**Background**

Couriers, warehouse staff and field crews carry heavy packs on foot where wheels don't help: stairs, kerbs and rough ground. They need a powered leg exoskeleton, a frame worn on back and legs that passes the load to the ground and helps the legs to move. About 100 a year will be made. It is a premium product.

**Goals**

- Carry 50 kg, with the load's centre up to 120 mm behind its mounting face.
- Walk on the level at about 4 km/h, climb stairs, and squat with the load to 100° of knee bend.
- Let each leg swing 25° out to the side.
- Run for 4 hours on one charge, at 70 W on average and 36 V nominal. The battery is changed without tools.
- If power is lost, a loaded leg may sink no faster than 30° a second.
- The wearer can cut the drives with one hand, and can see the charge.

**Constraints**

- Mass with battery: at most 16 kg.
- Width at the widest setting: at most 700 mm, for doorways.
- Wearers: hip joints 860 to 980 mm above the ground, and hips 335 to 375 mm wide. They keep their own shoes, up to 120 mm wide.
- The load sits on an existing carrier. Its foot takes two M8 screws, 18 mm apart, one above the other. Its top hooks over a horizontal bar on the frame.
- Use outdoors in rain, and against sweat. No immersion.

**Design reasoning**

**Where the load goes**

I start with the load's path. The carrier's foot sits behind the pelvis, the hip joint beside it, and the ground under the shoe. With the trunk upright, my layout puts the mounting face 199 mm behind the hip axis. The load alone then asks 490 N × 0.199 m = 98 N m, and the frame brings that to about 108 when one leg stands alone. Two legs share it at 54 each. A load centred 120 mm further back adds 490 × 0.12 = 59, so a hip can see 167 N m bolt upright. A forward lean lowers that.

For the knee I take the load in line with hip and ankle. Load, back frame and hips weigh 594 N; the wearer lifts the swinging leg. In level walking, at about 20° of bend, the knee stands 68 mm off that line: 41 N m. On a stair, at 65°, the lever is 210 mm, which makes 125 N m.

**Keeping the leg from folding sideways**

The wearer must step sideways and turn, so hip and ankle need free hinges. I put the sideways hip hinge behind the pelvis, 80 mm from the middle, with 30° outward and 8° inward. A second hinge in the thigh lets the leg spread further. Left free, that second hinge would let the leg buckle under load, and driving it would cost another motor on each side. Instead it rests on an inward stop, which makes the loaded leg one strut from pelvis hinge to ankle.

The price is bending. With the other leg hanging from it, one leg bears about 640 N, or 800 with a quarter added for heel strike. At the widest setting the strut's line passes 145 mm inside the thigh hinge: 800 × 0.145 = 116 N m. The stop is a screw on a hardened button 23 mm from the pin, so it bears 116 / 0.023 = 5 kN. Hence the rest button, the 10 mm hardened pin and the 16 mm thick thigh bar. In the upper shank the moment is about 66 N m. A 22 × 18.2 mm carbon fibre tube, with a section modulus of 556 mm³, sees 119 MPa from it.

**Four drives from one motor**

All four drives share a 60 × 14 mm frameless motor of 0.52 N m rated and 1.2 peak. The simplest arrangement has the motor on the gear's axis. With a 160:1 strain wave gear at 75% efficiency that gives 0.52 × 160 × 0.75 = 62 N m at the hip. Walking asks about 72 as a root mean square, with 108 N m for 40% of the stride and 54 for another 20%. So the motor sits beside the gear and drives it through a 24 to 32 tooth belt. That gives 213:1 in all: 83 N m rated and 192 peak. The size 25 gear bears 229 at peak.

The knee needs speed as well. The same ratio would stop at 7,800 / 213 = 37 rpm, or 219° a second, while a swinging shank needs some 300 at walking pace. A size 20 gear of 100:1 gives 351° a second and 52 N m rated, against the 41 of level walking. Its peak is 107 N m, where the gear sets the limit.

Each output runs in one crossed-roller ring, 50 × 66 × 8 mm. It takes the strut's sideways moment directly, which two ball bearings could do only with more width. A toothed idler on an eccentric tightens each belt from inside. Magnetic encoders sit on rotor and joint, and a load cell in each shank tells the controller which leg bears.

Holding brakes would add four more units to a machine that is already heavy. I short the windings instead. A capacitor holds the three low-side transistors on for over 20 s without any supply, but once it is empty the leg could drop. So each drive board also has two relays whose contacts are closed at rest, and these short the windings for as long as the supply is gone. On a stair the knee's 125 N m reach the motor as 125 / 133 × 0.75 = 0.70 N m. At 10 A for 0.52 N m that drives 14 A through the contacts, which bear 16. As the leg sinks, the lever grows to 323 mm at full bend. That makes 192 N m and 21 A, or 251 and 27 with the load 120 mm further back, but only for some two seconds, which heats the contacts little. The transistors close sooner and open later, which spares the contacts. I estimate that a loaded leg then sinks at 20° a second on the stair. The speed grows with the torque, to 20 × 192 / 125 = 31 at full bend, and 40 with the load far back.

**Fitting the wearer**

Two 25 mm tubes on each side slide in a clamp and set that side of the pelvis 15 mm narrower or wider. The thigh bar has a row of holes for 330 to 380 mm, and the shank tubes telescope from 420 to 540. The foot stands beside the shoe, with a thin plate under it, so the wearer's own shoe fits between strap posts 120 mm apart. A polypropylene leaf bends under the ball of the foot.

**Making a hundred**

Two hundred housings of each kind a year don't pay for casting tools. Housings, arms and most hinge parts are milled from 7075, which asks for pockets with tool radii and access from few sides. Lightly loaded milled covers and bars are 6061. Plain flat plates are laser cut. The rear box, battery case, hip covers and stop pod are nylon powder prints, because they combine hollows, bosses and snap tongues that would need costly moulds. Gears, bearings, belts, carbon tubes, buckles and cells are bought.

**Power and cables**

Twenty 21700 cells give 36 V × 10 Ah = 360 Wh. Four hours at 70 W take 280, and the coils of the eight relays, at 0.4 W each, 13 more. In a squat the drives feed power back, so two 10 ohm resistors in parallel can briefly burn up to 45² / 5 = 405 W on the crossmember. One cable runs from the box to each hip in a slack bow, and another loops in front of the hip drum to the thigh. Split bushes close round them after the plugs have passed.

**Assembly and service**

The drives are built into their housings first, with bearing and gear entering from the wearer's side. The back frame follows, then the rear box, the pelvis clamps and the leg modules. The thigh hinge's stop screw is set with the leg straight. Harness and battery go on last. For service, the belt covers come off with button screws, at the thigh after the thigh bar, which opens the way to belt and idler.

**Check against the brief**

- Payload: 50 kg is within the hip's peak, 167 against 192 N m. Continuous walking is met only with the load's centre near the mounting face. At 120 mm behind it, about 160 N m on one leg, with a 15° forward lean, averages 107 against 83 rated: missed. The hip motor must give 107 / (213 × 0.75) = 0.67 N m rated and a tenth more, as lean and efficiency are guesses; until then such loads need pauses. The knee then sees 41 + 59 = 100 N m, which averages 67 against 52 rated: missed too. Its motor must give 67 / (133 × 0.75) = 0.67 N m rated, and its gear, which bears 64 on average, must grow as for stairs.
- Walking pace: to be tested; the speeds allow it at 36 V. At the 30 V of a nearly empty battery the knee reaches 351 × 30 / 36 = 292° a second, short of some 300, so its new motor must be wound for 30 V.
- Stairs: missed by the drive alone. The wearer adds about 20 N m at the knee, 35 at the longest leg setting, and nearly half the torque in a deep one-legged lunge. The knee needs a size 25 gear in a wider drum, with motor and drive board to match, for 107 + 35 = 142 N m. A load 120 mm further back can add 59, and 201 is nearly all that such a gear bears at 100:1, so stairs with that load must be tested.
- Squat to 100°: missed with the load far back. The joint bends 120°, and with the load over the ankles each knee needs about 100 of its 107 N m at the longest leg setting, too close for an estimate to show it met. A load 120 mm further back asks 29 more of each, 22 beyond the peak, which the wearer must add until the knee is stronger.
- Sideways swing: met, 30°.
- Run time of 4 hours: to be tested; at 70 W, and with the relays, it takes 293 of the 360 Wh.
- Supply: met, 36 V.
- Battery change: met, with two thumb screws and snap tongues.
- Sinking without power: missed near full bend on one leg, with 31° a second estimated, and 40 with the load far back, or 45 at the longest leg setting. The stronger knee motor must also brake that much harder. On a stair to be tested, 20° a second estimated, for as long as the supply is gone; but missed there too with the load far back and the longest leg, at 20 × 201 / 125 = 32. There is no true hold.
- Stop and charge display: met, with a latching button and a lamp in a pod on the chest.
- Mass: missed. Back 4.2 kg and two legs of 7.1 make 18.4 kg. I see no cheap cure, and the changes here add to it: will the buyer accept that?
- Width: met, 592 mm over the thigh panels at the widest setting.
- Fit: met, with hip joints from 840 to 1,010 mm high, 325 to 385 mm between the hip pads, and 120 mm for the shoe.
- Carrier: met at the foot, with two M8 threads in the crossmember, 18 mm apart, one above the other. Not shown for the hook: the back plate shuts off the front of both rod bars, which leaves the top bar, 22 mm deep and 438 mm above the upper screw. Compare it with the carrier before release, and move or reshape the bar if they differ.
- Rain and sweat: to be tested. Foam gaskets and felt rings are meant for this.
- Cost: not costed.

Two weak spots remain. The hip's bearing ring sees about 125 N m of tilt on one leg, which leaves little room for jolts, and a stronger ring doesn't fit the drum, which must therefore grow and push the thigh hinge down. The shortest leg has 860 − 840 = 20 mm to spare for that. The width clamp is highly stressed too, at an estimated 350 MPa under load. Its screws must stay at 4.5 N m, because from about 7 the tube ends begin to yield. Each step loads it anew, and 7075 endures only about 160 MPa of alternating stress, so jaws and tubes must be made thicker and fatigue-tested.

Not yet in the model that follows:

- These hold up release: knee drive, hip motor, hip ring, width clamp, and the top bar if the carrier's hook doesn't fit it.
- The buyer decides: mass.

design.py (build123d, millimetres) builds the pieces and their assembly, and ends with product, the parts list, where each made piece names the folder of its shop programs. Its other words: bodies: what moves as one, the first standing still; joins: how the copies of a body hold; joints: a tree, each at 0 in the pose drawn; stops: copies that meet at the end of a range; couples: gears, screws, belts and cables; cables: drawn only; order: each copy with the way it comes from, and how far; show: about six seconds of the product at work; yearly: how many are made in a year; spec: the ratings, loads, sizes and flows of such a product; drives: what moves each axis; tools: tool points with their payload; balances: it walks, flies, swims or balances. Part 1 of 5:

FILE: design.py
"""Powered load-carrying leg exoskeleton: two legs of seven axes each, driven at hip and knee."""

import math
from collections import defaultdict, namedtuple
from functools import cache

from build123d import *


THIGH, SHANK, ANKLE_Z, HIP_ARM = 330, 490, 90, 215
HIP_FACE = 205  # from the middle of the back to the zero plane of a drive
LEG_PLANE = 46  # from that plane out to the hinges and the shank
LEAN, HIP_SET = 41, 45
RIGHT, LEFT = -1, 1
THIGH_ANGLE = {RIGHT: 27, LEFT: -56}
REAR_SHANK_ANGLE = 44
HIP_RANGE, KNEE_RANGE, ANKLE_RANGE = (-30, 120), (0, 120), (-25, 50)
ABDUCTION_RANGE = (-8, 30)  # the inward stop lets the shoe come to the midline
HINGE_RANGE = (0, 30)  # the load holds the thigh hinge on its inward stop, which makes the leg one strut
ROLL_SWING, TWIST_SWING = 30, 20

# Drive, the same at hip and knee but for its gear: X runs from the joint to the motor, Z outward from the wearer
DRUM_R, TOP_Z = 42, 48
COVER_T, CASE_Z, WEB_Z, FLOOR_Z, FLANGE_Z, OUTPUT_Z, LIP_Z = 1.5, -14, -1, 2, 22, 37, 45
OUTPUT_BORE, OUTPUT_SEAT, LIP_D, SHIM_T = 50, 66, 61, 0.2  # crossed-roller ring 50 x 66 x 8
Gear = namedtuple("Gear", "d pilot pilot_l circle first screw spline_z cup_r boss boss_bore cup_circle cup_screw wave_hub wave_bore wave_flat output_circle dowel_r sunk")
KNEE_GEAR = Gear(d=70, pilot=54, pilot_l=3, circle=62, first=15, screw=3, spline_z=(6, 13.5), cup_r=25, boss=33, boss_bore=16, cup_circle=24, cup_screw=5,
                 wave_hub=20, wave_bore=9, wave_flat=3.9, output_circle=34, dowel_r=20, sunk=0)  # strain wave set of size 20
HIP_GEAR = Gear(d=85, pilot=67, pilot_l=2, circle=75, first=0, screw=4, spline_z=(1, 11), cup_r=31.2, boss=40, boss_bore=20, cup_circle=30, cup_screw=6,
                wave_hub=26, wave_bore=11, wave_flat=4.8, output_circle=40, dowel_r=21.5, sunk=5)  # size 25, whose belt is sunk toward the wearer
GEARS = {"hip": (160, 83, 192), "knee": (100, 52, 107)}  # the gear's ratio, and the joint's rated and peak N m
CUP_BOSS_Z, WAVE_HUB_L = (32, 35), 2.5
SLEEVE_D, SLEEVE_PLAY, SLEEVE_BORE, SLEEVE_LIP, SLEEVE_BEVEL, SLEEVE_SEAT_Z = 68, 0.1, 65.5, (60, 33.5), 1.6, 35.5
GEAR_ROOM_R, FLANGE_CIRCLE, FLANGE_SCREW_Z, GEAR_SCREW_Z = 39.5, 73, 17, 3
PILOT_D, PILOT_Z, OUTPUT_SCREW_Z = 16, 48, 52
MOTOR_TEETH, INPUT_TEETH, IDLER_TEETH, BELT_PITCH, BELT_W, BELT_Z, BELT_BACK = 24, 32, 30, 3, 9, -11.5, 1.3  # HTD 3M
HIP_MOTOR, KNEE_MOTOR = 70, 188.5
HIP_IDLER_ANGLE, KNEE_IDLER, IDLER_SET = -15, (45, -9), {HIP_GEAR: -10, KNEE_GEAR: 10}  # its screw, and its eccentric as set for belts 228-3M and 462-3M
IDLER_BORE, IDLER_RACE, IDLER_THROW, IDLER_HOLE, IDLER_KEY, IDLER_Z = 15, 17, 4, 5.1, 3, (-10.7, -2.7)  # two 6702
IDLER_RELIEF_D, IDLER_RELIEF = 26, 0.2  # in the hip's housing, so that the eccentric bears on the gear plate alone
HIP_STANDOFF_ANGLE, HIP_STANDOFF, KNEE_STANDOFF = 135, (91, 0), (-12, 21)
PULLEY_Z, PULLEY_HUB_Z, PULLEY_TOP, PULLEY_BORE, PULLEY_FLAT = -12.5, -9.3, -1.5, 8, 3.3
STATOR_D, STATOR_BORE, STACK_Z, STACK_TOP, ROTOR_BORE = 60, 37, 22, 36, 16
BEARING_BORE, BEARING_D, BEARING_W, INPUT_BEARING_Z, LOWER_BEARING_Z, UPPER_BEARING_Z = 10, 19, 5, 0, 0.5, 38  # 6800
TAIL_BORE, TAIL_D = 6, 13  # 686, as wide
SPRING_H, PLATE_Z, PLATE_TOP, EAR_CIRCLE, SHAFT_TOP = 0.6, 41, 45, 66, 46
MAGNET_D, MAGNET_H, JOINT_MAGNET_Z, ROTOR_ENCODER_Z, JOINT_ENCODER_Z = 6, 3, 59, 48.5, 65.7
ENCODER_X, ENCODER_W, ENCODER_T, ENCODER_HOLES = (-8, 14), 26, 1, [(0, -10), (0, 10)]
DRIVER_L, DRIVER_W, BOARD_T, DRIVER_LIFT, DRIVER_ROOM = 76, 48, 1.6, 3, 78
DRIVER_HOLES = [(x, y) for x in (-31, 31) for y in (-19, 19)]
DRIVER_PLUGS = {"supply": (-34, 7), "onward": (-34, -7), "motor": (29.6, 0), "rotor": (20, 20), "joint": (7.8, 20), "load": (-3.3, 20),
                "supply CAN": (-22.5, 20), "onward CAN": (-22.5, -20)}
HIP_DRIVER, KNEE_DRIVER, HIP_FLOOR_Z, POWER_PITCH, PHASE_PITCH = 141, 106, 15, 5, 5.7
RELAY, RELAY_AT = (29, 12.7, (0, 15.7)), [(-2, -6.7), (-2, 6.7)]  # between the plugs of a drive board, and under its cables
STOP_R, STOP_OVERRUN, STOP_PAD_D, STOP_PAD_T, STOP_PAD_PROUD = 32.5, 2, 6, 4, 0.8
ARM_Z, ARM_TOP, CAP_TOP, ROOT_FILLET = 49, 61, 72, 5.5
HINGE_PLAY, BUSH_FLANGE, LEAD_IN, FORK_LEAD, EDGE_BREAK = 0.3, 1, 0.5, 1, 0.3
ENTRY_D = 12  # hole for a strain-relief bush, through which the plugs pass
GASKET_W, GASKET_T, GASKET_SEAT = 2.5, 1, 0.7  # closed-cell foam in a rebate, beside which the cover bears on metal
FELT_D, FELT_T, ENCODER_ROOM = (53, 59.6), 2, 46  # greased ring between an output arm and its fixed cap

# Hip
HIP_W, HIP_FLARE, HIP_COVER_X, HIP_COVER_TOP, HIP_COVER_WALL = 66, 75, (28, 195), 56, 2.5
HIP_CAP_R, HIP_NECK_W, RAMP_R, DISC_D, DISC_SPIGOT = 32, 50, (24, 38), 38, 34
RAMP_SCREW, RAMP_SEAT = [(36.5, 0)], 62
HIP_COVER_SCREWS, HIP_COVER_DOWELS = [(x, y) for x in (51, 99, 190) for y in (-28, 28)], [(38, -14), (38, 14)]
HIP_COVER_NOSE = (HIP_COVER_X[0], 13), (47, HIP_W / 2)  # a wedge that opens away from the clevis
HIP_LEAD_WAY = (4.5, 13.5)  # beside the screw in the ramp
HIP_WALL, HIP_BOSS_D, HIP_ENTRY = 5.5, 33, (HIP_DRIVER, 36)
HIP_CASE_R, HIP_CASE_TOP, HIP_CASE_WALL = (45, 31), 14, 2.2  # the belt case shows as a rim behind the drum
HIP_LIGHTENING = [(12, 43.5, 27.5, 31), (8, 97, 24, 31), (8, 186, 24.5, 36)]  # pairs of holes from the wearer's side: diameter, x, y, top
HIP_END_WALL = 3  # the housing runs on at full depth, as a rim round the link's screws
REBATE_R, REBATE_Z, LUG_W, LUG_PLAY, LUG_FILLET = 38, 34.5, 16, 0.5, 2  # end stops of the hip
COVER_SCREW_Z, PANEL_SEATS, HIP_COVER_DOWEL_HOLE = 52, (67, 51.5), 3.1
LINK_L, LINK_R, LINK_TOP, LINK_RECESS, LINK_EDGE = 62, (32, 25), 62, 27, 3
LINK_CIRCLE, LINK_SCREW_Z, LINK_BOSS_Z, TUBE_END_Z, LINK_BOLT_Z = 47, 36, 34, 55, 58
TUBE_D, TUBE_PLAY, TUBE_BORE, TUBE_L, TUBE_PIN, LINK_THREAD, TUBE_THREAD_L = 25, 0.04, 19, 141, 7, 20, 15
BOLT_L, BOLT_HEAD, BOLT_RELIEF, BOLT_KEY = 14, 3, 2.65, 8.1
CLEVIS_W, CLEVIS_ROOT, HINGE_DROP, HINGE_STOP, EYE_R, HUB_R = 50 - HINGE_PLAY, 44, 76, 14, 11, 30
HINGE_LEVER = 23  # from the pin to the screw that sets the hinge's inward stop
HINGE_BUSH_L, HINGE_RELIEF, REST_D, REST_H, REST_SHANK, REST_SHANK_L, REST_Z = 12, 0.5, 10, 6, 6, 9, 34.5  # rest button DIN 6321

# Thigh
THIGH_W, THIGH_FLARE, MOTOR_DRUM_R, MOTOR_CAP_TOP, MOTOR_CAP_CIRCLE, MOTOR_CAP_BEVEL = 58, 94, 37, 58, 65, 2.2
PANEL_X, PANEL_SLOPE, PANEL_TOP, PANEL_NECK_Z, PANEL_WALL, PANEL_EDGE = (47, 161), (127, 147), 76, 54, 2, 3
PANEL_LANDING, PANEL_LANDING_Z = (135, 139), 65
PANEL_LONG_SCREWS, PANEL_SHORT_SCREWS = [(62.5, -24.5), (62.5, 24.5)], [(152, -23.5), (152, 23.5)]
PANEL_GAP, BULKHEAD_T, FOAM_SQUEEZE = 1.7, 3, 0.7  # foam shuts the panel against the motor cap and behind the knee cap's foot
KNEE_CAP_R, KNEE_CAP_Z, BRIDGE_W, BRIDGE_TOP, BRIDGE_RAMP = 31.5, 63.5, 44, 75, (24, 33)
FOOT_X, FOOT_W, FOOT_TOP, KNEE_CAP_SCREWS, KNEE_CAP_DOWELS = (46.5, 57), 40, 70, [(52, -9), (52, 9)], [(52, -16), (52, 16)]
KNEE_RING_R, KNEE_RING_TOP, KNEE_RING_EDGE = 45, 62.5, 6.5
SCALLOP_D, SCALLOP_CIRCLE, SCALLOP_Z = 4, 54, 67.5  # in the bevel of the knee cap
LEAD_WAY_W, LEAD_WAY_TOP, LEAD_Z = 7, 68, 66.2  # for the lead of the knee's encoder
SHANK_PLATE_TOP, SHANK_BOSS_R, RING_CIRCLE, POST_END, POST_W, POST_TOP = 59.5, 17, 45, 41, 20, 58.5
KNEE_BELT_SCREWS, LIGHTENING_Z = [(KNEE_MOTOR, -31.5), (KNEE_MOTOR, 31.5)], 36
UNDERCUT_D, UNDERCUT_Z = 69, (6, 20)  # thins the motor's drum below the stator
SLIDE_W, SLIDE_BAR_W, SLIDE_T, SLIDE_LEG = 20, 26, 16, (230, 252)
SLIDE_FILLET, SLIDE_SETBACK = 8, 4  # the foot of its leg is set back, so that the fillet clears the motor's drum
SLIDE_HOLES, SLIDE_SCREWS, SLIDE_TAPER, SLIDE_END_W = range(45, 156, 10), (95, 125, 155), 100, 13  # thigh lengths of 330 to 380
DUCT_X, DUCT_Y, DUCT_TOP, DUCT_WALL, DUCT_MOUTH, DUCT_MOUTH_D = (143, 177), (20, 26.5), 0, 1.5, 25, 13  # cable ducts beside the belt
DUCT_WELL, DUCT_WELL_TOP = 157, 16  # where they rise into the drive board's room

# Shank, measured down from the knee; the lower tube slides to give 420 to 540
NECK_W, SHANK_ROOT, SOCKET_D, SOCKET_X = (40, 30), 50, 28, (58, 94)
UPPER_TUBE, LOWER_TUBE = (22, 18.2), (18, 14)
CLAMP_X, CLAMP_STEP, CLAMP_D, CLAMP_LUG, CLAMP_SCREWS = (280, 347), 315, (28, 31), 24, (287, 324)
LOWER_TUBE_L, EYE_NECK, EYE_L, EYE_T = 225, 16, 24, 10
TWIST_D, TWIST_BUSHES, TWIST_BUSH_L, TWIST_PIN, TWIST_END = 12, (0, 18), 10, 33, 39.5  # from the end of the lower tube
LOAD_CELL_D, LOAD_CELL_T, THRUST_T = 22, 8, 1.5
COIL_R, COIL_TURNS, COIL_X, COIL_OFFSET = 8.5, 10, (250, 380), 27  # retractile part of the load cell's lead
ANKLE_STOP, ROLL_Z, ANKLE_LINK_W, ANKLE_HEAD_DEPTH = 12.5, 30, 36, 7

# Foot: X forward from the ankle, Y toward the shoe, which may be 120 wide
TREAD_T, SOLE_T, SOLE_X, SHOE_Y, TAB_W, TAB_T, TAB_TOP, STRAP_Z = 3, 5, (-85, 202), (50, 170), 15, 8, 30, 24
BLOCK_X, BLOCK_Y, BLOCK_TOP, BLOCK_WALL = (-98, 18), (-16, 40), 40, 1.8
BLOCK_PANEL, BLOCK_PANEL_DEPTH = ((-92, -10), (14, 34)), 1
BLOCK_SCREWS, TAB_SCREWS, GUSSET_X, SOLE_RAIL = [(-92, -10), (-92, 34), (-28, -9), (11, 33)], (-4, 4), 70, 10
SOLE_JOINT = (112, 130)  # the sole plate bears up to the ball of the foot, where a leaf bends
LEAF_T, LEAF_LAP, LEAF_SCREW, LEAF_PITCH = 2, 12, 5.5, 32
WEB_T, NARROW_WEB, WIDE_WEB, STRAP_END = 2, 25, 50, 8
FOOT_STRAPS = {"Heel": (-24.5, -62, 70, 36), "Instep": (42, 36, 70, 36), "Toe": (147, 4, 40, 20)}  # screw, lean, rise above the screw, bend
ANCHOR_REACH, ANCHOR_T, STITCHED, CAM_X, STRAP_TAIL = 11, 2, 38, (7, 31), 28  # each fixed end is a sewn loop round a bar
BAR_TACKS = (12, 28)  # from the end of a loop; each holds over 1 kN

# Back frame: X forward from the front cross tube, Y to the left, Z up the rods
BRACKET_Y, BRACKET_FRONT, BRACKET_NECK, BRACKET_REAR, BRACKET_Z = (54, 62), -1, -47, -76, (-77, 92)
PIVOT_X, PIVOT_Y, LUG_T, LUG_R, BEAM_Z, BEAM_FOOT, BEAM_FLANGE = -31, 80, 32, 13, (-14, 22), 36, 13
BRACKET_SCREWS = [(PIVOT_X + x, z) for x in (-8.5, 8.5) for z in (-29, 29)]
BRACKET_POCKETS = [((-62, -7), (-62, -39)), ((-71, -51), (-35, 8))]
CARRIER_SCREWS = [(0, -5), (0, 13)]  # M8, for the foot of a load carrier whose top hooks over a rod bar
RESISTOR_SCREWS = [(PIVOT_X + way * 10.7, way * 19.85) for way in (-1, 1)]  # aluminium-housed 50 W resistors
KNUCKLE_W, KNUCKLE_H, KNUCKLE_Y, WIDTH_TRAVEL = 60, 32, (24, 89), 15  # the pelvis is set 15 narrower or wider on each side
KNUCKLE_GRIP = (KNUCKLE_Y[0] + 2 * WIDTH_TRAVEL, KNUCKLE_Y[1])  # the length of the clamp that the tubes fill at every width
KNUCKLE_SCREWS, KNUCKLE_SEAT = [(x, y) for x in (-13, 13) for y in (KNUCKLE_GRIP[0] + 8, KNUCKLE_GRIP[1] - 8)], 9.5
KNUCKLE_POCKET_W, KNUCKLE_CORNER, KNUCKLE_CAP_W, KNUCKLE_CAP_Y, KNUCKLE_NOTCH_W = 31, 7, 74, 26, 50
JAW_RISE, JAW_RAMP_END, JAW_FILLETS = 9, 50, (9, 20)  # the rims of the knuckle's jaw rise toward its root
ROD_D, ROD_BORE, ROD_X, ROD_Z = 18, 14, -20, (50, 445)
ROD_Y, ROD_BLOCK_T, ROD_BLOCK_Z, ROD_GROOVE, ROD_NOTCH, SLIT = 38, 26, (44, 90), 2, 18, 1.5
ROD_BLOCK_HOLE, ROD_BLOCK_HOLES = 5.8, [(ROD_X + x, y) for x in (-8.5, 8.5) for y in (-51, -23, 23, 51)]  # lighten its jaws
ROD_BOLT_Z, BAR_Z, BAR_W, BAR_T, TOP_BAR_T = 64, (276, 360), 24, 14, 6
BAR_SCREWS, PLATE_T, BACK_PLATE_Z, YOKE_Z, SPINE_W = (-16, 16), 2.5, (266, 370), (304, 340), 56
MOUNT_X, MOUNT_Z, MOUNT_W = (12, 28), (0, 34), 120
MOUNT_SCREWS, BELT_SCREWS = [(-9, 11), (9, 11)], [(y, z) for y in (-42, 42) for z in (7, 27)]

# Harness, in the frame of the back. Each pad is foam in a sewn sleeve with a bound edge, and the webbing is tacked along its outside.
WAIST_Z, WAIST_W, WAIST_FRONT, WAIST_R, BUCKLE_GAP = 17, 320, 250, 55, 60
BUCKLE_BAR, BAND_SLIDER, BAND_TAIL = 4, 12, 5  # the belt is set from 800 to 1130 round
WING_Z, WING_ROOT, LUMBAR_W, LUMBAR_H, LUMBAR_PLATE_Z = 25, 83, 150, 116, (-12, 62)
CHEST_ROOT, CHEST_RISE, CHEST_R, CHEST_SLIDER, CHEST_PAD_AT = (72, 57), 30, 50, 88, 104  # each half rises from a wing of the belt, and has a slider on the flank
SHOULDER_Y, SHOULDER_SCREWS, SHOULDER_PAD_AT, SLIDER_ANGLES = 75, (9, 25), 43, (22, 35)
OVER_SHOULDER = [61, (55, 90), 50, (140, 90 - CHEST_RISE)]
SLIDER_ROOM, PAD_OVERHANG = 17, 36  # the shoulder pad's bend is so much wider under the sliders, and it ends so far below the chest band
PAD_T, CHEST_PAD_T, CLOTH_T, BINDING_T, BINDING_W = 12, 8, 0.5, 3.5, 4.5
PAD_CORNER, TAPER_BLEND, PAD_MOUTH, FOAM_INSET = 8, 50, -3, 3.5
LANYARD_LAP, LANYARD_L, POD_D, POD_W, POD_WALL = 9, 143, 50, 34, 2.5
POD_SCREWS, POD_LEAD, BUTTON_L = [(-19, 0), (19, 0)], (4, 30), 24
LAMP_D, LAMP_L, LAMP_ANGLE, LAMP_Z = 6, 12, 48, 12  # the charge lamp looks up at the wearer

# Rear box and battery, in the frame of the back
BOX_X, BOX_Z, BOX_W, BOX_WALL, BOX_REAR_Z = (-61, 24), (-134, -77), 256, 3, -98
WING = [(-34, -117), (-9, -139, 20), (72, -141, 4), (36, -77, 12), (-34, -77)]
CHEEK, CHEEK_T, CHEEK_EDGE = [(-70, -90, 10), (-46, -118, 45), (-6, -133, 45), (27, -132, 9), (28, -100, 9), (-10, -93, 45), (-42, -63, 10)], 9, 4
CASE_X, PACK_Z, CASE_W, CASE_WALL, CASE_END = (-57.6, -7), (-166, -83), 248, 2, 10
CUSHION_T, CUSHION_SQUEEZED, CELL_PITCH = 3, 2, 22.6
BAY_LEAD, TONGUE_Y, TONGUE_W, TONGUE_Z, BARB = 1.5, 30, 20, (-122, -88), 1.2
PARTITION_X, MAIN_BOARD_X, MAIN_L, MAIN_W = (-6.6, -4), 1, 168, 44
MAIN_HOLES = [(x, y) for x in (-79, 79) for y in (-17, 17)]
MAIN_PLUGS = {"battery": (16, 10), "switch": (58, -17), "stop": (-26, 12), "resistor": (50.5, 14), "leg": (76.5, 0), "CAN": (68, -17)}
BOX_SCREWS, LID_SCREWS = (-50, -22), [(y, z) for y in (-119, 119) for z in (-85, -126)]
LID_EARS, LID_RIM, VENT_AT, VENT_D = [(y, z) for y in (-40, 40) for z in (BOX_Z[0] - 4, BOX_Z[1] + 4)], 3.5, (12, -62), 5
CASE_SCREWS, LATCH_SCREWS = [(x, y) for x in (-50, -15) for y in (-118.5, 118.5)], [(-39, -118.5), (-39, 118.5)]
BOX_ENTRY, BOX_GROMMETS, GROMMET_D, SWITCH_AT = (7, 107), {"stop": (17.5, -26), "resistor": (16, 66)}, 8, (10, 103)

PITCH = {2: 0.4, 2.5: 0.45, 3: 0.5, 4: 0.7, 5: 0.8, 6: 1, 8: 1.25, 10: 1.5}
CLEARANCE = {2: 2.4, 2.5: 2.9, 3: 3.4, 4: 4.5, 5: 5.5, 6: 6.6}
COUNTERBORE = {2: 4.2, 3: 6, 4: 8, 5: 9.5, 6: 11}
PRINTED_CLEARANCE = 4  # for M3, across the length of a printed lid
CUT, CENTRE = Mode.SUBTRACT, [(0, 0)]
SIDE, END = Plane.XZ, Plane.YZ


def sin(degrees):
    return math.sin(math.radians(degrees))


def cos(degrees):
    return math.cos(math.radians(degrees))


def polar(radius, angle, x=0, y=0):
    return x + radius * cos(angle), y + radius * sin(angle)


def bolt_circle(d, count, start=0, x=0):
    return [polar(d / 2, start + 360 * k / count, x) for k in range(count)]


def beside(angle, distance, offset):
    """The point so far out along a ray from the origin, and offset anticlockwise from it."""
    return polar(offset, angle + 90, *polar(distance, angle))


def both_sides(x, y):
    return [(x, -y), (x, y)]


def wrap(*circles):
    """The face inside a band laid anticlockwise round circles (x, y, r). r = 0 is a corner, r < 0 a hollow."""
    runs = []
    for (x0, y0, r0), (x1, y1, r1) in zip(circles, circles[1:] + circles[:1]):
        normal = math.degrees(math.atan2(y1 - y0, x1 - x0) - math.acos((r0 - r1) / math.hypot(x1 - x0, y1 - y0)))
        runs.append((polar(r0, normal, x0, y0), polar(r1, normal, x1, y1), normal))
    edges = []
    for (x, y, r), before, after in zip(circles, runs[-1:] + runs, runs):
        if r:
            turn = (after[2] - before[2]) % 360 - 360 * (r < 0)
            edges.append(Edge.make_three_point_arc(before[1], polar(r, before[2] + turn / 2, x, y), after[0]))
        edges.append(Edge.make_line(after[0], after[1]))
    return Face(Wire(edges))


def outline(*corners):
    """The face inside corners (x, y) or (x, y, radius), given anticlockwise."""
    circles = []
    for before, corner, after in zip(corners[-1:] + corners, corners, corners[1:] + corners[:1]):
        at, radius = Vector(corner[:2]), sum(corner[2:])
        a, b = (Vector(before[:2]) - at).normalized(), (Vector(after[:2]) - at).normalized()
        centre = at + (a + b) * (radius / abs(a.cross(b).Z)) if radius else at
        circles.append((centre.X, centre.Y, -math.copysign(radius, a.cross(b).Z)))
    return wrap(*circles)


def sharp_corners(sketch):
    """The vertices of a sketch at which its outline isn't tangent."""
    found = []
    for vertex in sketch.vertices():
        ways = [edge.tangent_at(end) for edge in sketch.edges() for end in (0, 1) if (edge.position_at(end) - Vector(vertex)).length < 1e-5]
        if ways[0].cross(ways[1]).length > 0.02:
            found.append(vertex)
    return ShapeList(found)


def stop_face(height, angle, start, end):
    """Both ends of the flat on an eye that butts on the fork's floor, height below the pin, after a swing of angle."""
    return [(height * cos(angle) - t * sin(angle), height * sin(angle) + t * cos(angle)) for t in (start, end)]


def rounds(d, z0, z1, at=CENTRE, plane=Plane.XY, mode=Mode.ADD):
    with Locations(*[plane.location * Pos(x, y, (z0 + z1) / 2) for x, y in at]):
        Cylinder(d / 2, abs(z1 - z0), mode=mode)


def holes(d, z0, z1, at=CENTRE, plane=Plane.XY):
    rounds(d, z0, z1, at, plane, CUT)


def lead_ins(d, z, way, at=CENTRE, plane=Plane.XY, size=LEAD_IN):
    """Chamfers the mouths, at z, of holes that run toward way (1 or -1)."""
    with Locations(*[plane.location * Pos(x, y, z + way * size / 2) for x, y in at]):
        Cone(*(d / 2 + size, d / 2)[::way], size, mode=CUT)


def taps(d, z0, z1, at=CENTRE, plane=Plane.XY):
    """Blind threads from z0 to z1, with the tap drill three pitches deeper."""
    holes(d, z0, z1, at, plane)
    holes(round(d - PITCH[d], 2), z1, z1 + math.copysign(3 * PITCH[d], z1 - z0), at, plane)


def screw_seats(d, z0, seat, z1, at, plane=Plane.XY):
    """Counterbores from z0 to the seat, and clearance holes on to z1."""
    holes(COUNTERBORE[d], z0, seat, at, plane)
    holes(CLEARANCE[d], seat, z1, at, plane)


def countersinks(d, z0, z1, at, plane=Plane.XY):
    holes(CLEARANCE[d], z0, z1, at, plane)
    lead_ins(CLEARANCE[d], z0, 1 if z1 > z0 else -1, at, plane, (2.24 * d - CLEARANCE[d]) / 2)


def slab(x, y, z, radius=0, plane=Plane.XY, mode=Mode.ADD):
    """A block between pairs of limits, with its corners rounded about the plane's normal. One number is a centred width."""
    x, y, z = [size if isinstance(size, tuple) else (-size / 2, size / 2) for size in (x, y, z)]
    face = outline(*[(u, v, radius) for u, v in ((min(x), min(y)), (max(x), min(y)), (max(x), max(y)), (min(x), max(y)))])
    layer(face, *z, plane, mode)


def layer(face, z0, z1, plane=Plane.XY, mode=Mode.ADD):
    extrude(face.moved(plane.offset(min(z0, z1)).location), abs(z1 - z0), dir=plane.z_dir, mode=mode)


def turned(*profile, x=0, mode=Mode.ADD):
    """Revolves a half section of (radius, z) corners about Z."""
    revolve(outline(*profile).moved(Pos(x, 0) * SIDE.location), Axis((x, 0, 0), (0, 0, 1)), mode=mode)


def rim(part, axis, value):
    """The outer edges of the largest flat face at that place along the axis."""
    return part.faces().filter_by(axis).filter_by_position(axis, value - 0.01, value + 0.01).sort_by(SortBy.AREA)[-1].outer_wire().edges()


def inset(plan, by):
    return Face(plan.face().outer_wire().offset_2d(-by))


def gasket(plan):
    """A strip of foam along the inside of an outline."""
    with BuildPart() as strip:
        layer(plan, 0, GASKET_T)
        layer(inset(plan, GASKET_W), 0, GASKET_T, mode=CUT)
    return strip.part


def gasket_rebate(plan, z, way, plane=Plane.XY):
    """Cuts the gasket's seat along an outline, from the face at z toward way (1 or -1)."""
    with BuildSketch() as strip:
        Rectangle(3 * THIGH, THIGH)
        add(inset(plan, GASKET_W), mode=CUT)
    layer(strip.sketch, z, z + way * GASKET_SEAT, plane, CUT)


def fork_lead_in(gap, mouth, way, z0, z1, plane=Plane.XY):
    """Chamfers both cheeks of a fork whose gap lies across X, and opens at Y = mouth toward way (1 or -1)."""
    half = [(gap / 2, mouth - way * FORK_LEAD), (gap / 2 + 2 * FORK_LEAD, mouth + way * FORK_LEAD)]
    layer(outline(*[*half, *[(-x, y) for x, y in half[::-1]]][::way]), z0, z1, plane, CUT)


# ---------------------------------------------------------------- the drive's own pieces

INNER_Z, RIM_Z = CASE_Z - COVER_T, KNEE_GEAR.spline_z[1] - KNEE_GEAR.pilot_l
FLANGE_SCREWS, FLANGE_DOWEL = bolt_circle(FLANGE_CIRCLE, 8, 22.5), polar(FLANGE_CIRCLE / 2, 90)
STANDOFFS = {HIP_GEAR: both_sides(*polar(HIP_GEAR.circle / 2, HIP_STANDOFF_ANGLE)), KNEE_GEAR: both_sides(*KNEE_STANDOFF)}
IDLER_SCREW = {HIP_GEAR: polar(HIP_GEAR.circle / 2, HIP_IDLER_ANGLE), KNEE_GEAR: KNEE_IDLER}
SHAFT_SHOULDER, SHAFT_COLLAR, SHAFT_BORE, SHAFT_BORE_Z = 12, 19, 5, 8


def gear_screws(gear):
    return bolt_circle(gear.circle, 12, gear.first)


def cup_screws(gear):
    return bolt_circle(gear.cup_circle, 8)


def output_screws(gear):
    return bolt_circle(gear.output_circle, 8, 22.5)


def drive_seats(gear, motor, driver, room_width, floor):
    """Cuts into a housing the seats of output bearing, motor and drive board."""
    holes(OUTPUT_SEAT, FLANGE_Z, LIP_Z)
    holes(LIP_D, LIP_Z, TOP_Z)

    at, seat, bottom = [(motor, 0)], LOWER_BEARING_Z - gear.sunk, FLOOR_Z - gear.sunk
    holes(STATOR_D, STACK_Z, TOP_Z, at)
    lead_ins(STATOR_D, TOP_Z, -1, at)
    holes(STATOR_D - 3, HIP_CASE_TOP, STACK_Z, at)
    with BuildSketch() as well:
        with Locations(Pos(motor, 0) * Rot(0, 0, 180)):
            Circle(STATOR_D / 2 - 1.75)
        if gear == HIP_GEAR:  # a wall stays round the circular spline
            with Locations(Rot(0, 0, 180)):
                Circle(gear.d / 2 + HIP_CASE_WALL, mode=CUT)
            fillet(sharp_corners(well.sketch_local), 6.5)
    layer(well.sketch, bottom, HIP_CASE_TOP, mode=CUT)
    rounds(BEARING_D + 6, bottom, seat + BEARING_W, at)
    holes(BEARING_D, seat, seat + BEARING_W, at)
    lead_ins(BEARING_D, seat + BEARING_W, -1, at)
    holes(BEARING_D - 2.5, WEB_Z - gear.sunk, seat, at)
    with BuildSketch() as ears:
        with Locations(*at), PolarLocations(EAR_CIRCLE / 2 - 3, 4, 45):
            SlotCenterToCenter(6, 5.6)
    layer(ears.sketch, PLATE_Z, TOP_Z, mode=CUT)
    taps(2.5, PLATE_Z, PLATE_Z - 7, bolt_circle(EAR_CIRCLE, 4, 45, motor))

    room, board = (driver - DRIVER_ROOM / 2, driver + DRIVER_ROOM / 2), floor + DRIVER_LIFT
    slab(room, room_width, (board, TOP_Z), 6.5, mode=CUT)
    slab((driver - 26, driver + 26), room_width, (floor, board), 6.5, mode=CUT)
    slab(room, 29, (floor, board), 6.5, mode=CUT)
    holes(3, floor - 3, board, [(driver + x, y) for x, y in DRIVER_HOLES])
    slab((motor, driver), 16, (STACK_TOP - 1, TOP_Z), mode=CUT)  # way for the motor's and the encoder's leads


def felt_seat(z):
    """Cuts into the underside of a fixed cap, 1 mm above the arm, the seat in which its felt ring is squeezed by 15%."""
    holes(FELT_D[1] + 0.2, z, z + 0.85 * FELT_T - 1)


def output_hub(gear):
    """Adds to an output arm its shoulder for the crossed-roller ring, and cuts its pilot, screw, dowel and magnet seats."""
    shoulder, labyrinth = 27.5, LIP_D / 2 - 1
    turned((0, LIP_Z), (shoulder, LIP_Z), (shoulder, LIP_Z + 0.5), (labyrinth, LIP_Z + 0.5), (labyrinth, ARM_Z), (0, ARM_Z))
    holes(PILOT_D, LIP_Z, PILOT_Z + 0.5)
    lead_ins(PILOT_D, LIP_Z, 1)
    screw_seats(5, ARM_TOP, OUTPUT_SCREW_Z, LIP_Z, output_screws(gear))
    holes(4.03, LIP_Z, LIP_Z + 6, [(gear.dowel_r, 0)])
    lead_ins(4.03, LIP_Z, 1, [(gear.dowel_r, 0)], size=0.3)
    holes(MAGNET_D + 0.1, JOINT_MAGNET_Z, ARM_TOP)


def under_neck(root, low):
    """Cuts an output arm down to its plate, with a fillet where that meets the root of its fork or socket."""
    layer(outline((-root, low - 1), (2 * DRUM_R, low - 1), (2 * DRUM_R, ARM_Z), (-root, ARM_Z, ROOT_FILLET)), -2 * DRUM_R, 2 * DRUM_R, SIDE, CUT)


@cache
def make_gear_seat_blank():
    bore, wall, spigot, pilot, edge, top = KNEE_GEAR.cup_r + 2, SLEEVE_LIP[0] / 2, OUTPUT_SEAT / 2 - 0.01, KNEE_GEAR.d / 2, GEAR_ROOM_R - 0.2, OUTPUT_Z - SHIM_T
    face = KNEE_GEAR.spline_z[1]
    with BuildPart() as seat:
        turned((bore, face), (pilot, face), (pilot, RIM_Z + LEAD_IN), (pilot + LEAD_IN, RIM_Z), (edge, RIM_Z), (edge, FLANGE_Z), (spigot, FLANGE_Z),
               (spigot, top - LEAD_IN), (spigot - LEAD_IN, top), (wall, top), (wall, FLANGE_Z + 1.5), (bore, FLANGE_Z + 1.5))
    return seat.part


@cache
def make_gear_seat():
    """Centres the knee's circular spline on the output bearing, and clamps that bearing's outer ring."""
    with BuildPart() as seat:
        add(make_gear_seat_blank())
        with BuildSketch() as notches:
            for x, y in [*FLANGE_SCREWS, FLANGE_DOWEL]:
                with Locations(Rot(0, 0, math.degrees(math.atan2(y, x))) * Pos(FLANGE_CIRCLE / 2 + 3, 0)):
                    SlotCenterToCenter(6, 6.2)
        layer(notches.sketch, RIM_Z, FLANGE_SCREW_Z, mode=CUT)
        holes(CLEARANCE[3], FLANGE_SCREW_Z, FLANGE_Z, FLANGE_SCREWS)
        holes(3.03, FLANGE_SCREW_Z, FLANGE_Z, [FLANGE_DOWEL])
        taps(3, KNEE_GEAR.spline_z[1], KNEE_GEAR.spline_z[1] + 6.5, gear_screws(KNEE_GEAR))
    return seat.part


@cache
def make_bearing_sleeve():
    """The hip's circular spline clamps the output bearing's outer ring through it."""
    foot, bore, outer, (lip, under), top = HIP_GEAR.spline_z[1], SLEEVE_BORE / 2, (SLEEVE_D - SLEEVE_PLAY) / 2, SLEEVE_LIP, OUTPUT_Z - SHIM_T
    with BuildPart() as part:
        turned((bore, foot), (outer, foot), (outer, top - SLEEVE_BEVEL), (outer - SLEEVE_BEVEL, top), (lip / 2, top), (lip / 2, under), (bore, under))
    return part.part


def gear_plate(gear, floor, threads=()):
    """Shuts the gear's grease in, and bears its input shaft. Its Z is that of the belt case."""
    top, seat_top = gear.spline_z[0] + gear.sunk, INPUT_BEARING_Z + BEARING_W
    with BuildPart() as plate:
        rounds(gear.d - 0.2, WEB_Z, top)
        holes(gear.pilot, top - gear.pilot_l - 0.2, top)
        holes(gear.pilot - 2.5, WEB_Z + floor, top)
        lead_ins(gear.pilot, top, -1)
        rounds(BEARING_D + 5, WEB_Z, seat_top)
        holes(BEARING_D, INPUT_BEARING_Z, seat_top)
        lead_ins(BEARING_D, seat_top, -1)
        holes(BEARING_D - 2.5, WEB_Z, INPUT_BEARING_Z)
        screw_seats(gear.screw, WEB_Z, GEAR_SCREW_Z, top, gear_screws(gear))
        holes(3, WEB_Z, top, STANDOFFS[gear])
        for d, at in threads:
            holes(d, WEB_Z, top, [at])
    return plate.part


def make_gear_plate():
    return gear_plate(KNEE_GEAR, 3.8)


def make_hip_gear_plate():
    return gear_plate(HIP_GEAR, 2, [(5, IDLER_SCREW[HIP_GEAR])])


@cache
def output_flange_blank(gear):
    (low, face), boss, pilot, spigot, rim_top = CUP_BOSS_Z, gear.boss_bore / 2 - 0.01, PILOT_D / 2 - 0.01, OUTPUT_BORE / 2, OUTPUT_Z - SHIM_T
    with BuildPart() as flange:
        turned((0, low), (boss - 0.3, low), (boss, low + 0.3), (boss, face), (spigot + 3, face), (spigot + 3, rim_top), (spigot, rim_top), (spigot, LIP_Z - LEAD_IN),
               (spigot - LEAD_IN, LIP_Z), (pilot, LIP_Z), (pilot, PILOT_Z - LEAD_IN), (pilot - LEAD_IN, PILOT_Z), (0, PILOT_Z))
        holes(TAIL_D, low, low + BEARING_W)
        lead_ins(TAIL_D, low, 1, size=0.3)
        holes(TAIL_D - 2, low + BEARING_W, low + BEARING_W + 1)
    return flange.part


def output_flange(gear):
    with BuildPart() as flange:
        add(output_flange_blank(gear))
        holes(gear.cup_screw, CUP_BOSS_Z[1], LIP_Z, cup_screws(gear))
        holes(5, CUP_BOSS_Z[1], LIP_Z, output_screws(gear))
        holes(3.98, LIP_Z - 5, LIP_Z, [(gear.dowel_r, 0)])
    return flange.part


def make_output_flange():
    return output_flange(KNEE_GEAR)


def make_hip_output_flange():
    return output_flange(HIP_GEAR)


def shaft_nose(gear):
    """Half section of a shaft's end, from its pulley's seat to the start of its journal."""
    nose, journal, start, top = PULLEY_BORE / 2 - 0.01, BEARING_BORE / 2 + 0.005, PULLEY_HUB_Z + 0.3 - gear.sunk, PULLEY_TOP - gear.sunk
    return [(0, start), (nose - 0.4, start), (nose, start + 0.4), (nose, top), (journal - 0.3, top), (journal, top + 0.3)]


def pulley_flat(gear):
    slab((PULLEY_FLAT, 6), 10, (PULLEY_HUB_Z - gear.sunk, PULLEY_TOP - gear.sunk), mode=CUT)


@cache
def input_shaft_blank(gear):
    nose, collar, seat, stem, tail = shaft_nose(gear), SHAFT_SHOULDER / 2 + 0.25, gear.wave_bore / 2 - 0.02, 3.8, TAIL_BORE / 2 - 0.005
    (_, start), (journal, _), wave, hub = nose[0], nose[-1], gear.spline_z[0], gear.spline_z[1] + WAVE_HUB_L
    bearing, shoulder, end = INPUT_BEARING_Z + BEARING_W - gear.sunk, CUP_BOSS_Z[0] - 0.1, CUP_BOSS_Z[0] + BEARING_W
    with BuildPart() as shaft:
        turned(*nose, (journal, bearing), (collar, bearing), (collar, wave), (seat, wave), (seat, hub), (stem, hub + 1), (stem, shoulder), (tail, shoulder), (tail, end - 0.4),
               (tail - 0.4, end), (0, end))
        taps(3, start, start + 6)
    return shaft.part


def input_shaft(gear):
    with BuildPart() as shaft:
        add(input_shaft_blank(gear))
        pulley_flat(gear)
        slab((gear.wave_flat, 6), 10, (gear.spline_z[0], gear.spline_z[1] + WAVE_HUB_L + 1), mode=CUT)
    return shaft.part


def make_input_shaft():
    return input_shaft(KNEE_GEAR)


def make_hip_input_shaft():
    return input_shaft(HIP_GEAR)


@cache
def rotor_shaft_blank(gear):
    nose, shoulder, seat, collar = shaft_nose(gear), SHAFT_SHOULDER / 2, ROTOR_BORE / 2 - 0.02, SHAFT_COLLAR / 2
    (_, start), (journal, _), lower = nose[0], nose[-1], LOWER_BEARING_Z + BEARING_W - gear.sunk
    with BuildPart() as shaft:
        turned(*nose, (journal, lower), (shoulder, lower), (shoulder, STACK_Z), (seat - 0.4, STACK_Z), (seat, STACK_Z + 0.4), (seat, STACK_TOP),
               (collar, STACK_TOP), (collar, STACK_TOP + 1), (shoulder, STACK_TOP + 1), (shoulder, UPPER_BEARING_Z), (journal, UPPER_BEARING_Z),
               (journal, SHAFT_TOP - 0.4), (journal - 0.4, SHAFT_TOP), (0, SHAFT_TOP))
        taps(3, start, start + 6)
        holes(MAGNET_D + 0.1, SHAFT_TOP - MAGNET_H, SHAFT_TOP)
        holes(SHAFT_BORE, SHAFT_BORE_Z - gear.sunk, SHAFT_TOP)
    return shaft.part


def rotor_shaft(gear):
    with BuildPart() as shaft:
        add(rotor_shaft_blank(gear))
        pulley_flat(gear)
    return shaft.part


def make_rotor_shaft():
    return rotor_shaft(KNEE_GEAR)


def make_hip_rotor_shaft():
    return rotor_shaft(HIP_GEAR)


@cache
def make_eccentric_blank():
    (end, shoulder), journal = IDLER_Z, IDLER_BORE / 2 - 0.015
    with BuildPart() as eccentric:
        turned((0, end), (journal - 0.3, end), (journal, end + 0.3), (journal, shoulder), (IDLER_RACE / 2, shoulder), (IDLER_RACE / 2, WEB_Z), (0, WEB_Z))
    return eccentric.part


def make_idler_eccentric():
    """A pin key turns it about its screw, which then clamps it with 5 N m. It takes up 4.7 mm of the hip's belt and 2 of the knee's, whose lengths stray by 0.5."""
    with BuildPart() as eccentric:
        add(make_eccentric_blank())
        holes(IDLER_HOLE, IDLER_Z[0], WEB_Z, [(-IDLER_THROW, 0)])
        holes(IDLER_KEY, IDLER_Z[0], WEB_Z, [(IDLER_THROW, 0)])
    return eccentric.part


@cache
def make_motor_plate():
    with BuildPart() as plate:
        with BuildSketch(Plane.XY.offset(PLATE_Z)):
            Circle(STATOR_D / 2 - 0.05)
            with PolarLocations(EAR_CIRCLE / 2 - 3, 4, 45):
                SlotCenterToCenter(6, 5)
            with PolarLocations(STATOR_D / 2 - 1.5, 4, 45), Locations((0, -8), (0, 8)):
                Circle(5.5, mode=CUT)
        extrude(amount=PLATE_TOP - PLATE_Z)
        rounds(BEARING_D + 5, UPPER_BEARING_Z, PLATE_Z)
        rounds(5, PLATE_TOP, ROTOR_ENCODER_Z, ENCODER_HOLES)
        holes(BEARING_D + 0.02, UPPER_BEARING_Z, UPPER_BEARING_Z + BEARING_W + SPRING_H)
        lead_ins(BEARING_D + 0.02, UPPER_BEARING_Z, 1)
        holes(12, UPPER_BEARING_Z, PLATE_TOP)
        holes(CLEARANCE[2.5], PLATE_Z, PLATE_TOP, bolt_circle(EAR_CIRCLE, 4, 45))
        taps(2, ROTOR_ENCODER_Z, ROTOR_ENCODER_Z - 3.6, ENCODER_HOLES)
    return plate.part


@cache
def make_stop_pad():
    with BuildPart() as pad:
        rounds(STOP_PAD_D - 0.1, 0, STOP_PAD_T)
    return pad.part


@cache
def make_felt_ring():
    with BuildPart() as ring:
        rounds(FELT_D[1], 0, FELT_T)
        holes(FELT_D[0], 0, FELT_T)
    return ring.part


def bare_board(x, y, thickness, corner, hole, at):
    with BuildPart() as board:
        slab(x, y, (0, thickness), corner)
        holes(hole, 0, thickness, at)
    return board.part


@cache
def make_encoder_board():
    return bare_board(ENCODER_X, ENCODER_W, ENCODER_T, 2, 2.2, ENCODER_HOLES)


@cache
def make_drive_board():
    with BuildPart() as board:
        add(bare_board(DRIVER_L, DRIVER_W, BOARD_T, 4, 3.2, DRIVER_HOLES))
        holes(3, 0, BOARD_T, both_sides(DRIVER_PLUGS["motor"][0] + 3.18, 8.02))  # pegs of the Molex Mega-Fit 76829 header
    return board.part


@cache
def make_main_board():
    return bare_board(MAIN_L, MAIN_W, BOARD_T, 3, 3.2, MAIN_HOLES)


# ---------------------------------------------------------------- hip


HIP_STOP_ANGLE = 180 - (HIP_RANGE[1] - HIP_RANGE[0]) / 2 - STOP_OVERRUN
HIP_PAD_R, HIP_PAD_OFFSET = DRUM_R - 4, STOP_PAD_PROUD - (LUG_W + STOP_PAD_D) / 2
HIP_PADS = both_sides(*beside(HIP_STOP_ANGLE, HIP_PAD_R, HIP_PAD_OFFSET))


def hip_outline():
    """The drum, flaring into a straight body that ends round."""
    half, blend = HIP_W / 2, 60
    return wrap((0, 0, DRUM_R), (HIP_FLARE, -half - blend, -blend), (HIP_ARM, 0, half), (HIP_FLARE, half + blend, -blend))


def hip_case_outline(wall=0):
    return wrap((0, 0, HIP_CASE_R[0] - wall), (HIP_MOTOR, 0, HIP_CASE_R[1] - wall))


def broken(plan, z0, z1):
    """A layer whose outer edge is broken at z1."""
    with BuildPart() as part:
        layer(plan, z0, z1)
        chamfer(rim(part, Axis.Z, z1), EDGE_BREAK)
    return part.part

@cache
def make_hip_housing():
    top_end, low, case, web, seat = [(HIP_ARM, 0)], HIP_FLOOR_Z - 3, CASE_Z - HIP_GEAR.sunk, WEB_Z - HIP_GEAR.sunk, HIP_GEAR.spline_z[1]
    with BuildPart() as housing:
        layer(hip_outline(), low, TOP_Z)
        add(broken(hip_case_outline(), HIP_CASE_TOP, case + GASKET_SEAT))
        layer(hip_case_outline(HIP_CASE_WALL), case, web, mode=CUT)  # belt case
        holes(HIP_GEAR.d, web, seat)  # centres the circular spline
        lead_ins(HIP_GEAR.d, web, 1, size=0.25)
        holes(IDLER_RELIEF_D, web, web + IDLER_RELIEF, [IDLER_SCREW[HIP_GEAR]])
        taps(HIP_GEAR.screw, seat, seat + 8.2, gear_screws(HIP_GEAR))
        turned((0, seat), (SLEEVE_D / 2, seat), (SLEEVE_D / 2, SLEEVE_SEAT_Z), (OUTPUT_SEAT / 2, OUTPUT_Z - 0.5), (0, OUTPUT_Z - 0.5), mode=CUT)
        lead_ins(SLEEVE_D, seat, 1, size=EDGE_BREAK)
        holes(HIP_W - 2 * HIP_END_WALL, low, LINK_SCREW_Z, top_end)
        rounds(HIP_BOSS_D, FLANGE_Z, LINK_SCREW_Z, top_end)
        with BuildSketch() as rebate:  # the clevis's lug runs in it, and meets its ends deep under the neck, out of a finger's reach
            half = [beside(HIP_STOP_ANGLE, t, -LUG_W / 2) for t in (0, 2 * DRUM_R)] + [(-2 * DRUM_R, 2 * DRUM_R)]
            add(outline(*half, *[(x, -y) for x, y in half[::-1]]))
            Circle(REBATE_R, mode=CUT)
            fillet(sharp_corners(rebate.sketch_local).filter_by(lambda v: math.hypot(v.X, v.Y) < DRUM_R), 1.5)
        layer(rebate.sketch, REBATE_Z, TOP_Z, mode=CUT)
        for way, (x, y) in zip((-1, 1), HIP_PADS):
            seat = wrap((x, y, STOP_PAD_D / 2), (*beside(way * HIP_STOP_ANGLE, DRUM_R + 2, 0), STOP_PAD_D / 2))
            layer(seat, TOP_Z - STOP_PAD_T, TOP_Z, mode=CUT)
        drive_seats(HIP_GEAR, HIP_MOTOR, HIP_DRIVER, HIP_W - 2 * HIP_WALL, HIP_FLOOR_Z)
        for d, x, y, top in HIP_LIGHTENING:
            holes(d, web, top, both_sides(x, y))
        holes(ENTRY_D, -HIP_W / 2, HIP_W / 2, [HIP_ENTRY], SIDE)
        holes(TUBE_D, FLANGE_Z, TOP_Z, top_end)
        lead_ins(TUBE_D, FLANGE_Z, 1, top_end)
        holes(CLEARANCE[5], LINK_SCREW_Z, TOP_Z, bolt_circle(LINK_CIRCLE, 4, 45, HIP_ARM))
        holes(4.98, TOP_Z, TOP_Z - 6, [(HIP_ARM + LINK_CIRCLE / 2, 0)])
        taps(3, TOP_Z, TOP_Z - 7.5, HIP_COVER_SCREWS + RAMP_SCREW)
        holes(2.98, TOP_Z, TOP_Z - 4, HIP_COVER_DOWELS)
        holes(3, web, FLOOR_Z - HIP_GEAR.sunk, [HIP_STANDOFF])
    return housing.part


@cache
def make_hip_belt_cover():
    with BuildPart() as cover:
        layer(hip_case_outline(), 0, COVER_T)
        holes(CLEARANCE[3], 0, COVER_T, [*STANDOFFS[HIP_GEAR], HIP_STANDOFF])
    return cover.part


@cache
def make_hip_belt_gasket():
    return gasket(hip_case_outline())


def hip_cover_outline():
    """From the clevis's hub to the short link."""
    with BuildSketch() as plan:
        half = [*HIP_COVER_NOSE, (HIP_COVER_X[1], HIP_W / 2, 4)]
        add(outline(*[(x, -y, *rest) for x, y, *rest in half], *half[::-1]))
        Circle(HUB_R + 1, mode=CUT)
        with Locations((HIP_ARM, 0)):
            Circle(LINK_R[0] + 0.5, mode=CUT)
    return plan.sketch


@cache
def make_hip_cover():
    (start, end), (ramp_foot, ramp_top), roof, ceiling = HIP_COVER_X, RAMP_R, HIP_COVER_TOP - HIP_COVER_WALL, ARM_TOP + 1
    with BuildPart() as cap:
        with BuildSketch(Plane.XY.offset(TOP_Z)):
            add(wrap((0, 0, HIP_CAP_R), (HIP_MOTOR - ramp_foot + 8, -HIP_NECK_W / 2 + 4, 0), (HIP_MOTOR - ramp_foot + 8, HIP_NECK_W / 2 - 4, 0)))
        extrude(amount=CAP_TOP - TOP_Z)
        fillet(rim(cap, Axis.Z, CAP_TOP).filter_by(Axis.Y, reverse=True), 3)
        turned((0, HIP_COVER_TOP - 1), (ramp_foot - 1, HIP_COVER_TOP - 1), (ramp_top + 1, CAP_TOP + 1), (0, CAP_TOP + 1), x=HIP_MOTOR, mode=CUT)
    with BuildPart() as cover:
        slab((start, end), HIP_W, (TOP_Z, HIP_COVER_TOP), 4)
        fillet(rim(cover, Axis.Z, HIP_COVER_TOP), 2.4)
        add(cap.part)
        holes(2 * LINK_R[0] + 1, TOP_Z, HIP_COVER_TOP, [(HIP_ARM, 0)])
        with BuildSketch() as swing:  # room for the clevis
            Circle(HUB_R + 1)
            half = [*HIP_COVER_NOSE, (HIP_COVER_NOSE[1][0], HIP_W), (-HIP_W, HIP_W)]
            add(outline(*half, *[(x, -y) for x, y in half[::-1]]))
        layer(swing.sketch, TOP_Z, ceiling, mode=CUT)
        with BuildSketch(Plane.XY.offset(TOP_Z)):  # the hollow, less the screw bosses
            add(inset(hip_cover_outline(), HIP_COVER_WALL))
            with Locations(*HIP_COVER_SCREWS, *HIP_COVER_DOWELS):
                Circle(5, mode=CUT)
            with Locations(*RAMP_SCREW):
                Circle(3.5, mode=CUT)
        extrude(amount=roof - TOP_Z, mode=CUT)
        gasket_rebate(hip_cover_outline(), TOP_Z, 1)
        felt_seat(ceiling)
        holes(ENCODER_ROOM, ceiling, CAP_TOP - 3)  # room for the joint's encoder, and a closed way for its lead
        floor = [(15, ceiling + 2.2), (HUB_R + 0.5, ceiling + 2.2), (HUB_R + 4, ceiling - 1.5), (HUB_R + 4, roof - 0.1)]
        layer(outline(*floor, (47, roof - 0.1), (32, CAP_TOP - 3), (15, CAP_TOP - 3)), *HIP_LEAD_WAY, SIDE, CUT)
        rounds(7, JOINT_ENCODER_Z, CAP_TOP - 3, ENCODER_HOLES)
        holes(3, JOINT_ENCODER_Z, JOINT_ENCODER_Z + 4, ENCODER_HOLES)
        holes(DISC_SPIGOT + 0.3, TOP_Z, HIP_COVER_TOP, [(HIP_MOTOR, 0)])
        screw_seats(3, CAP_TOP, COVER_SCREW_Z, TOP_Z, HIP_COVER_SCREWS)
        screw_seats(3, CAP_TOP, RAMP_SEAT, TOP_Z, RAMP_SCREW)
        holes(HIP_COVER_DOWEL_HOLE, TOP_Z, TOP_Z + 4.5, HIP_COVER_DOWELS)  # drilled in a jig that takes the encoder's seat
    return cover.part


@cache
def make_hip_cover_gasket():
    return gasket(hip_cover_outline())


@cache
def make_hip_disc():
    foot, top, spigot, edge = HIP_COVER_TOP - HIP_COVER_WALL, HIP_COVER_TOP + 2, DISC_SPIGOT / 2, DISC_D / 2
    with BuildPart() as disc:
        turned((0, foot), (spigot - 0.5, foot), (spigot, foot + 0.5), (spigot, HIP_COVER_TOP), (edge, HIP_COVER_TOP), (edge, top - 0.8), (edge - 0.8, top), (0, top))
    return disc.part


@cache
def make_short_link():
    tubes = [(0, 0), (LINK_L, 0)]
    with BuildPart() as link:
        with BuildSketch(Plane.XY.offset(TOP_Z)):
            add(wrap((0, 0, LINK_R[0]), (LINK_L, 0, LINK_R[1])))
        extrude(amount=LINK_TOP - TOP_Z)
        fillet(rim(link, Axis.Z, LINK_TOP), LINK_EDGE)
        slab((29.5, 44.5), 46, (TOP_Z, LINK_TOP - 3), 6.5, mode=CUT)
        holes(12, TOP_Z, LINK_TOP - 3, [polar(LINK_CIRCLE / 2 - 1, angle) for angle in (135, 225)])
        rounds(HIP_BOSS_D, LINK_BOSS_Z, TOP_Z, tubes[1:])
        holes(TUBE_D, LINK_BOSS_Z, TUBE_END_Z, tubes)
        lead_ins(TUBE_D, TOP_Z, 1, tubes[:1])
        lead_ins(TUBE_D, LINK_BOSS_Z, 1, tubes[1:])
        holes(LINK_THREAD + 0.5, TUBE_END_Z, LINK_BOLT_Z, tubes)
        holes(LINK_RECESS, LINK_BOLT_Z, LINK_TOP, tubes)
        lead_ins(LINK_RECESS, LINK_TOP, -1, tubes, size=1)
        taps(5, TOP_Z, TOP_Z + 9, bolt_circle(LINK_CIRCLE, 4))
        holes(5.03, TOP_Z, TOP_Z + 5, [polar(LINK_CIRCLE / 2, side * HIP_SET) for side in (RIGHT, LEFT)])
    return link.part


@cache
def make_cross_tube_blank():
    outer, bore = (TUBE_D - TUBE_PLAY) / 2, TUBE_BORE / 2
    with BuildPart() as tube:
        turned((bore, -TUBE_L), (outer - LEAD_IN, -TUBE_L), (outer, LEAD_IN - TUBE_L), (outer, -LEAD_IN), (outer - LEAD_IN, 0), (bore, 0))
        holes(LINK_THREAD, 0, -TUBE_THREAD_L)  # M20 x 1
    return tube.part


@cache
def make_cross_tube():
    with BuildPart() as tube:
        add(make_cross_tube_blank())
        holes(3.98, 0, TUBE_D, [(0, TUBE_PIN - TUBE_L)], SIDE)
    return tube.part


@cache
def make_link_bolt():
    head, thread, root = LINK_RECESS / 2 - 0.5, LINK_THREAD / 2, LINK_THREAD / 2 - 0.75
    with BuildPart() as bolt:
        turned((0, -BOLT_L), (root, -BOLT_L), (thread, 0.75 - BOLT_L), (thread, -BOLT_RELIEF), (root, -BOLT_RELIEF), (root, 0), (head, 0), (head, BOLT_HEAD - 0.5),
               (head - 0.5, BOLT_HEAD), (0, BOLT_HEAD))
        with BuildSketch(Plane.XY.offset(-BOLT_L)):  # for an 8 mm key
            RegularPolygon(BOLT_KEY / 2, 6, major_radius=False)
        extrude(amount=BOLT_L + BOLT_HEAD, mode=CUT)
    return bolt.part


HINGE_GAP = SLIDE_W + 2 * BUSH_FLANGE + HINGE_PLAY


@cache
def make_hip_clevis():
    floor, low, pin = HINGE_STOP - HINGE_DROP, LEG_PLANE - EYE_R, [(-HINGE_DROP, LEG_PLANE)]
    with BuildPart() as drum:  # room for the drum, which the root follows too closely for a finger; less the stop's lug
        with BuildSketch(Plane.XY.offset(low)) as plan:
            Circle(CLEVIS_ROOT)
            with Locations((-REBATE_R - LUG_PLAY - 10, 0)):
                RectangleRounded(20, LUG_W, 0.5, mode=CUT)
            fillet(sharp_corners(plan.sketch_local), LUG_FILLET + 0.2)
        extrude(amount=ARM_Z - low)
        fillet(rim(drum, Axis.Z, ARM_Z), LUG_FILLET)
    with BuildPart() as clevis:
        with BuildSketch(Plane.XY.offset(low)) as neck:
            Circle(HUB_R)
            with Locations((floor / 2, 0)):
                Rectangle(-floor, CLEVIS_W)
            fillet(sharp_corners(neck.sketch_local).filter_by(lambda v: v.X > -CLEVIS_ROOT), 8)
        extrude(amount=ARM_TOP - low)
        add(drum.part, mode=CUT)
        with BuildSketch(SIDE):
            with Locations(*pin):
                Circle(EYE_R)
            with Locations((floor - HINGE_STOP / 2, LEG_PLANE)):
                Rectangle(HINGE_STOP, 2 * EYE_R)
            with Locations(*[(floor - 5.5, LEG_PLANE + way * (EYE_R + 2)) for way in (1, -1)]):
                Circle(5.5, mode=CUT)
        extrude(amount=CLEVIS_W / 2, both=True)
        slab((floor, -HINGE_DROP - 2 * EYE_R), HINGE_GAP, (low, ARM_TOP), mode=CUT)
        fork_lead_in(HINGE_GAP, HINGE_DROP + EYE_R, 1, low, ARM_TOP, Plane.XY.rotated((0, 0, 90)))
        output_hub(HIP_GEAR)
        holes(8, low, ARM_TOP, [(HINGE_LEVER - HINGE_DROP, 0)])
        holes(12, -CLEVIS_W / 2, CLEVIS_W / 2, pin, SIDE)  # bushes for an ISO 7379 shoulder screw 10 x 50
        for way in (1, -1):
            lead_ins(12, -way * CLEVIS_W / 2, way, pin, SIDE)
    return clevis.part


# ---------------------------------------------------------------- thigh

HINGE_X, REST_X = THIGH - HINGE_DROP, THIGH - HINGE_DROP + HINGE_LEVER
DUCT_MOUTHS = both_sides(DUCT_X[1], DUCT_MOUTH)  # the cover is turned over for the left leg, so that the cable enters in front
KNEE_PADS = both_sides((STOP_R + POST_END) / 2, (POST_W - STOP_PAD_D) / 2 + STOP_PAD_PROUD)
PANEL_WINDOW, PANEL_ROOF = FOOT_W + 0.6, PANEL_TOP - PANEL_WALL
MOTOR_CAP_SCREWS = [polar(MOTOR_CAP_CIRCLE / 2, angle, KNEE_MOTOR) for angle in (-105, 0, 105)]


def thigh_outline(flared):
    half, blend = THIGH_W / 2, 60
    with BuildSketch() as plan:
        if flared:
            add(wrap((0, 0, DRUM_R), (THIGH_FLARE, -half - blend, -blend), (KNEE_MOTOR, -half, 0), (KNEE_MOTOR, half, 0), (THIGH_FLARE, half + blend, -blend)))
        else:
            Circle(DRUM_R)
            with Locations((KNEE_MOTOR / 2, 0)):
                Rectangle(KNEE_MOTOR, THIGH_W)
        with Locations((KNEE_MOTOR, 0)):
            Circle(MOTOR_DRUM_R)
        fillet(sharp_corners(plan.sketch_local), 8)
    return plan.sketch


def thigh_top_outline():
    """What thigh panel and motor cap shut, from the foot of the knee cap on."""
    with BuildSketch() as plan:
        add(thigh_outline(flared=False))
        with Locations((FOOT_X[1], 0)):
            Rectangle(THIGH, THIGH, align=(Align.MAX, Align.CENTER), mode=CUT)
    return plan.sketch
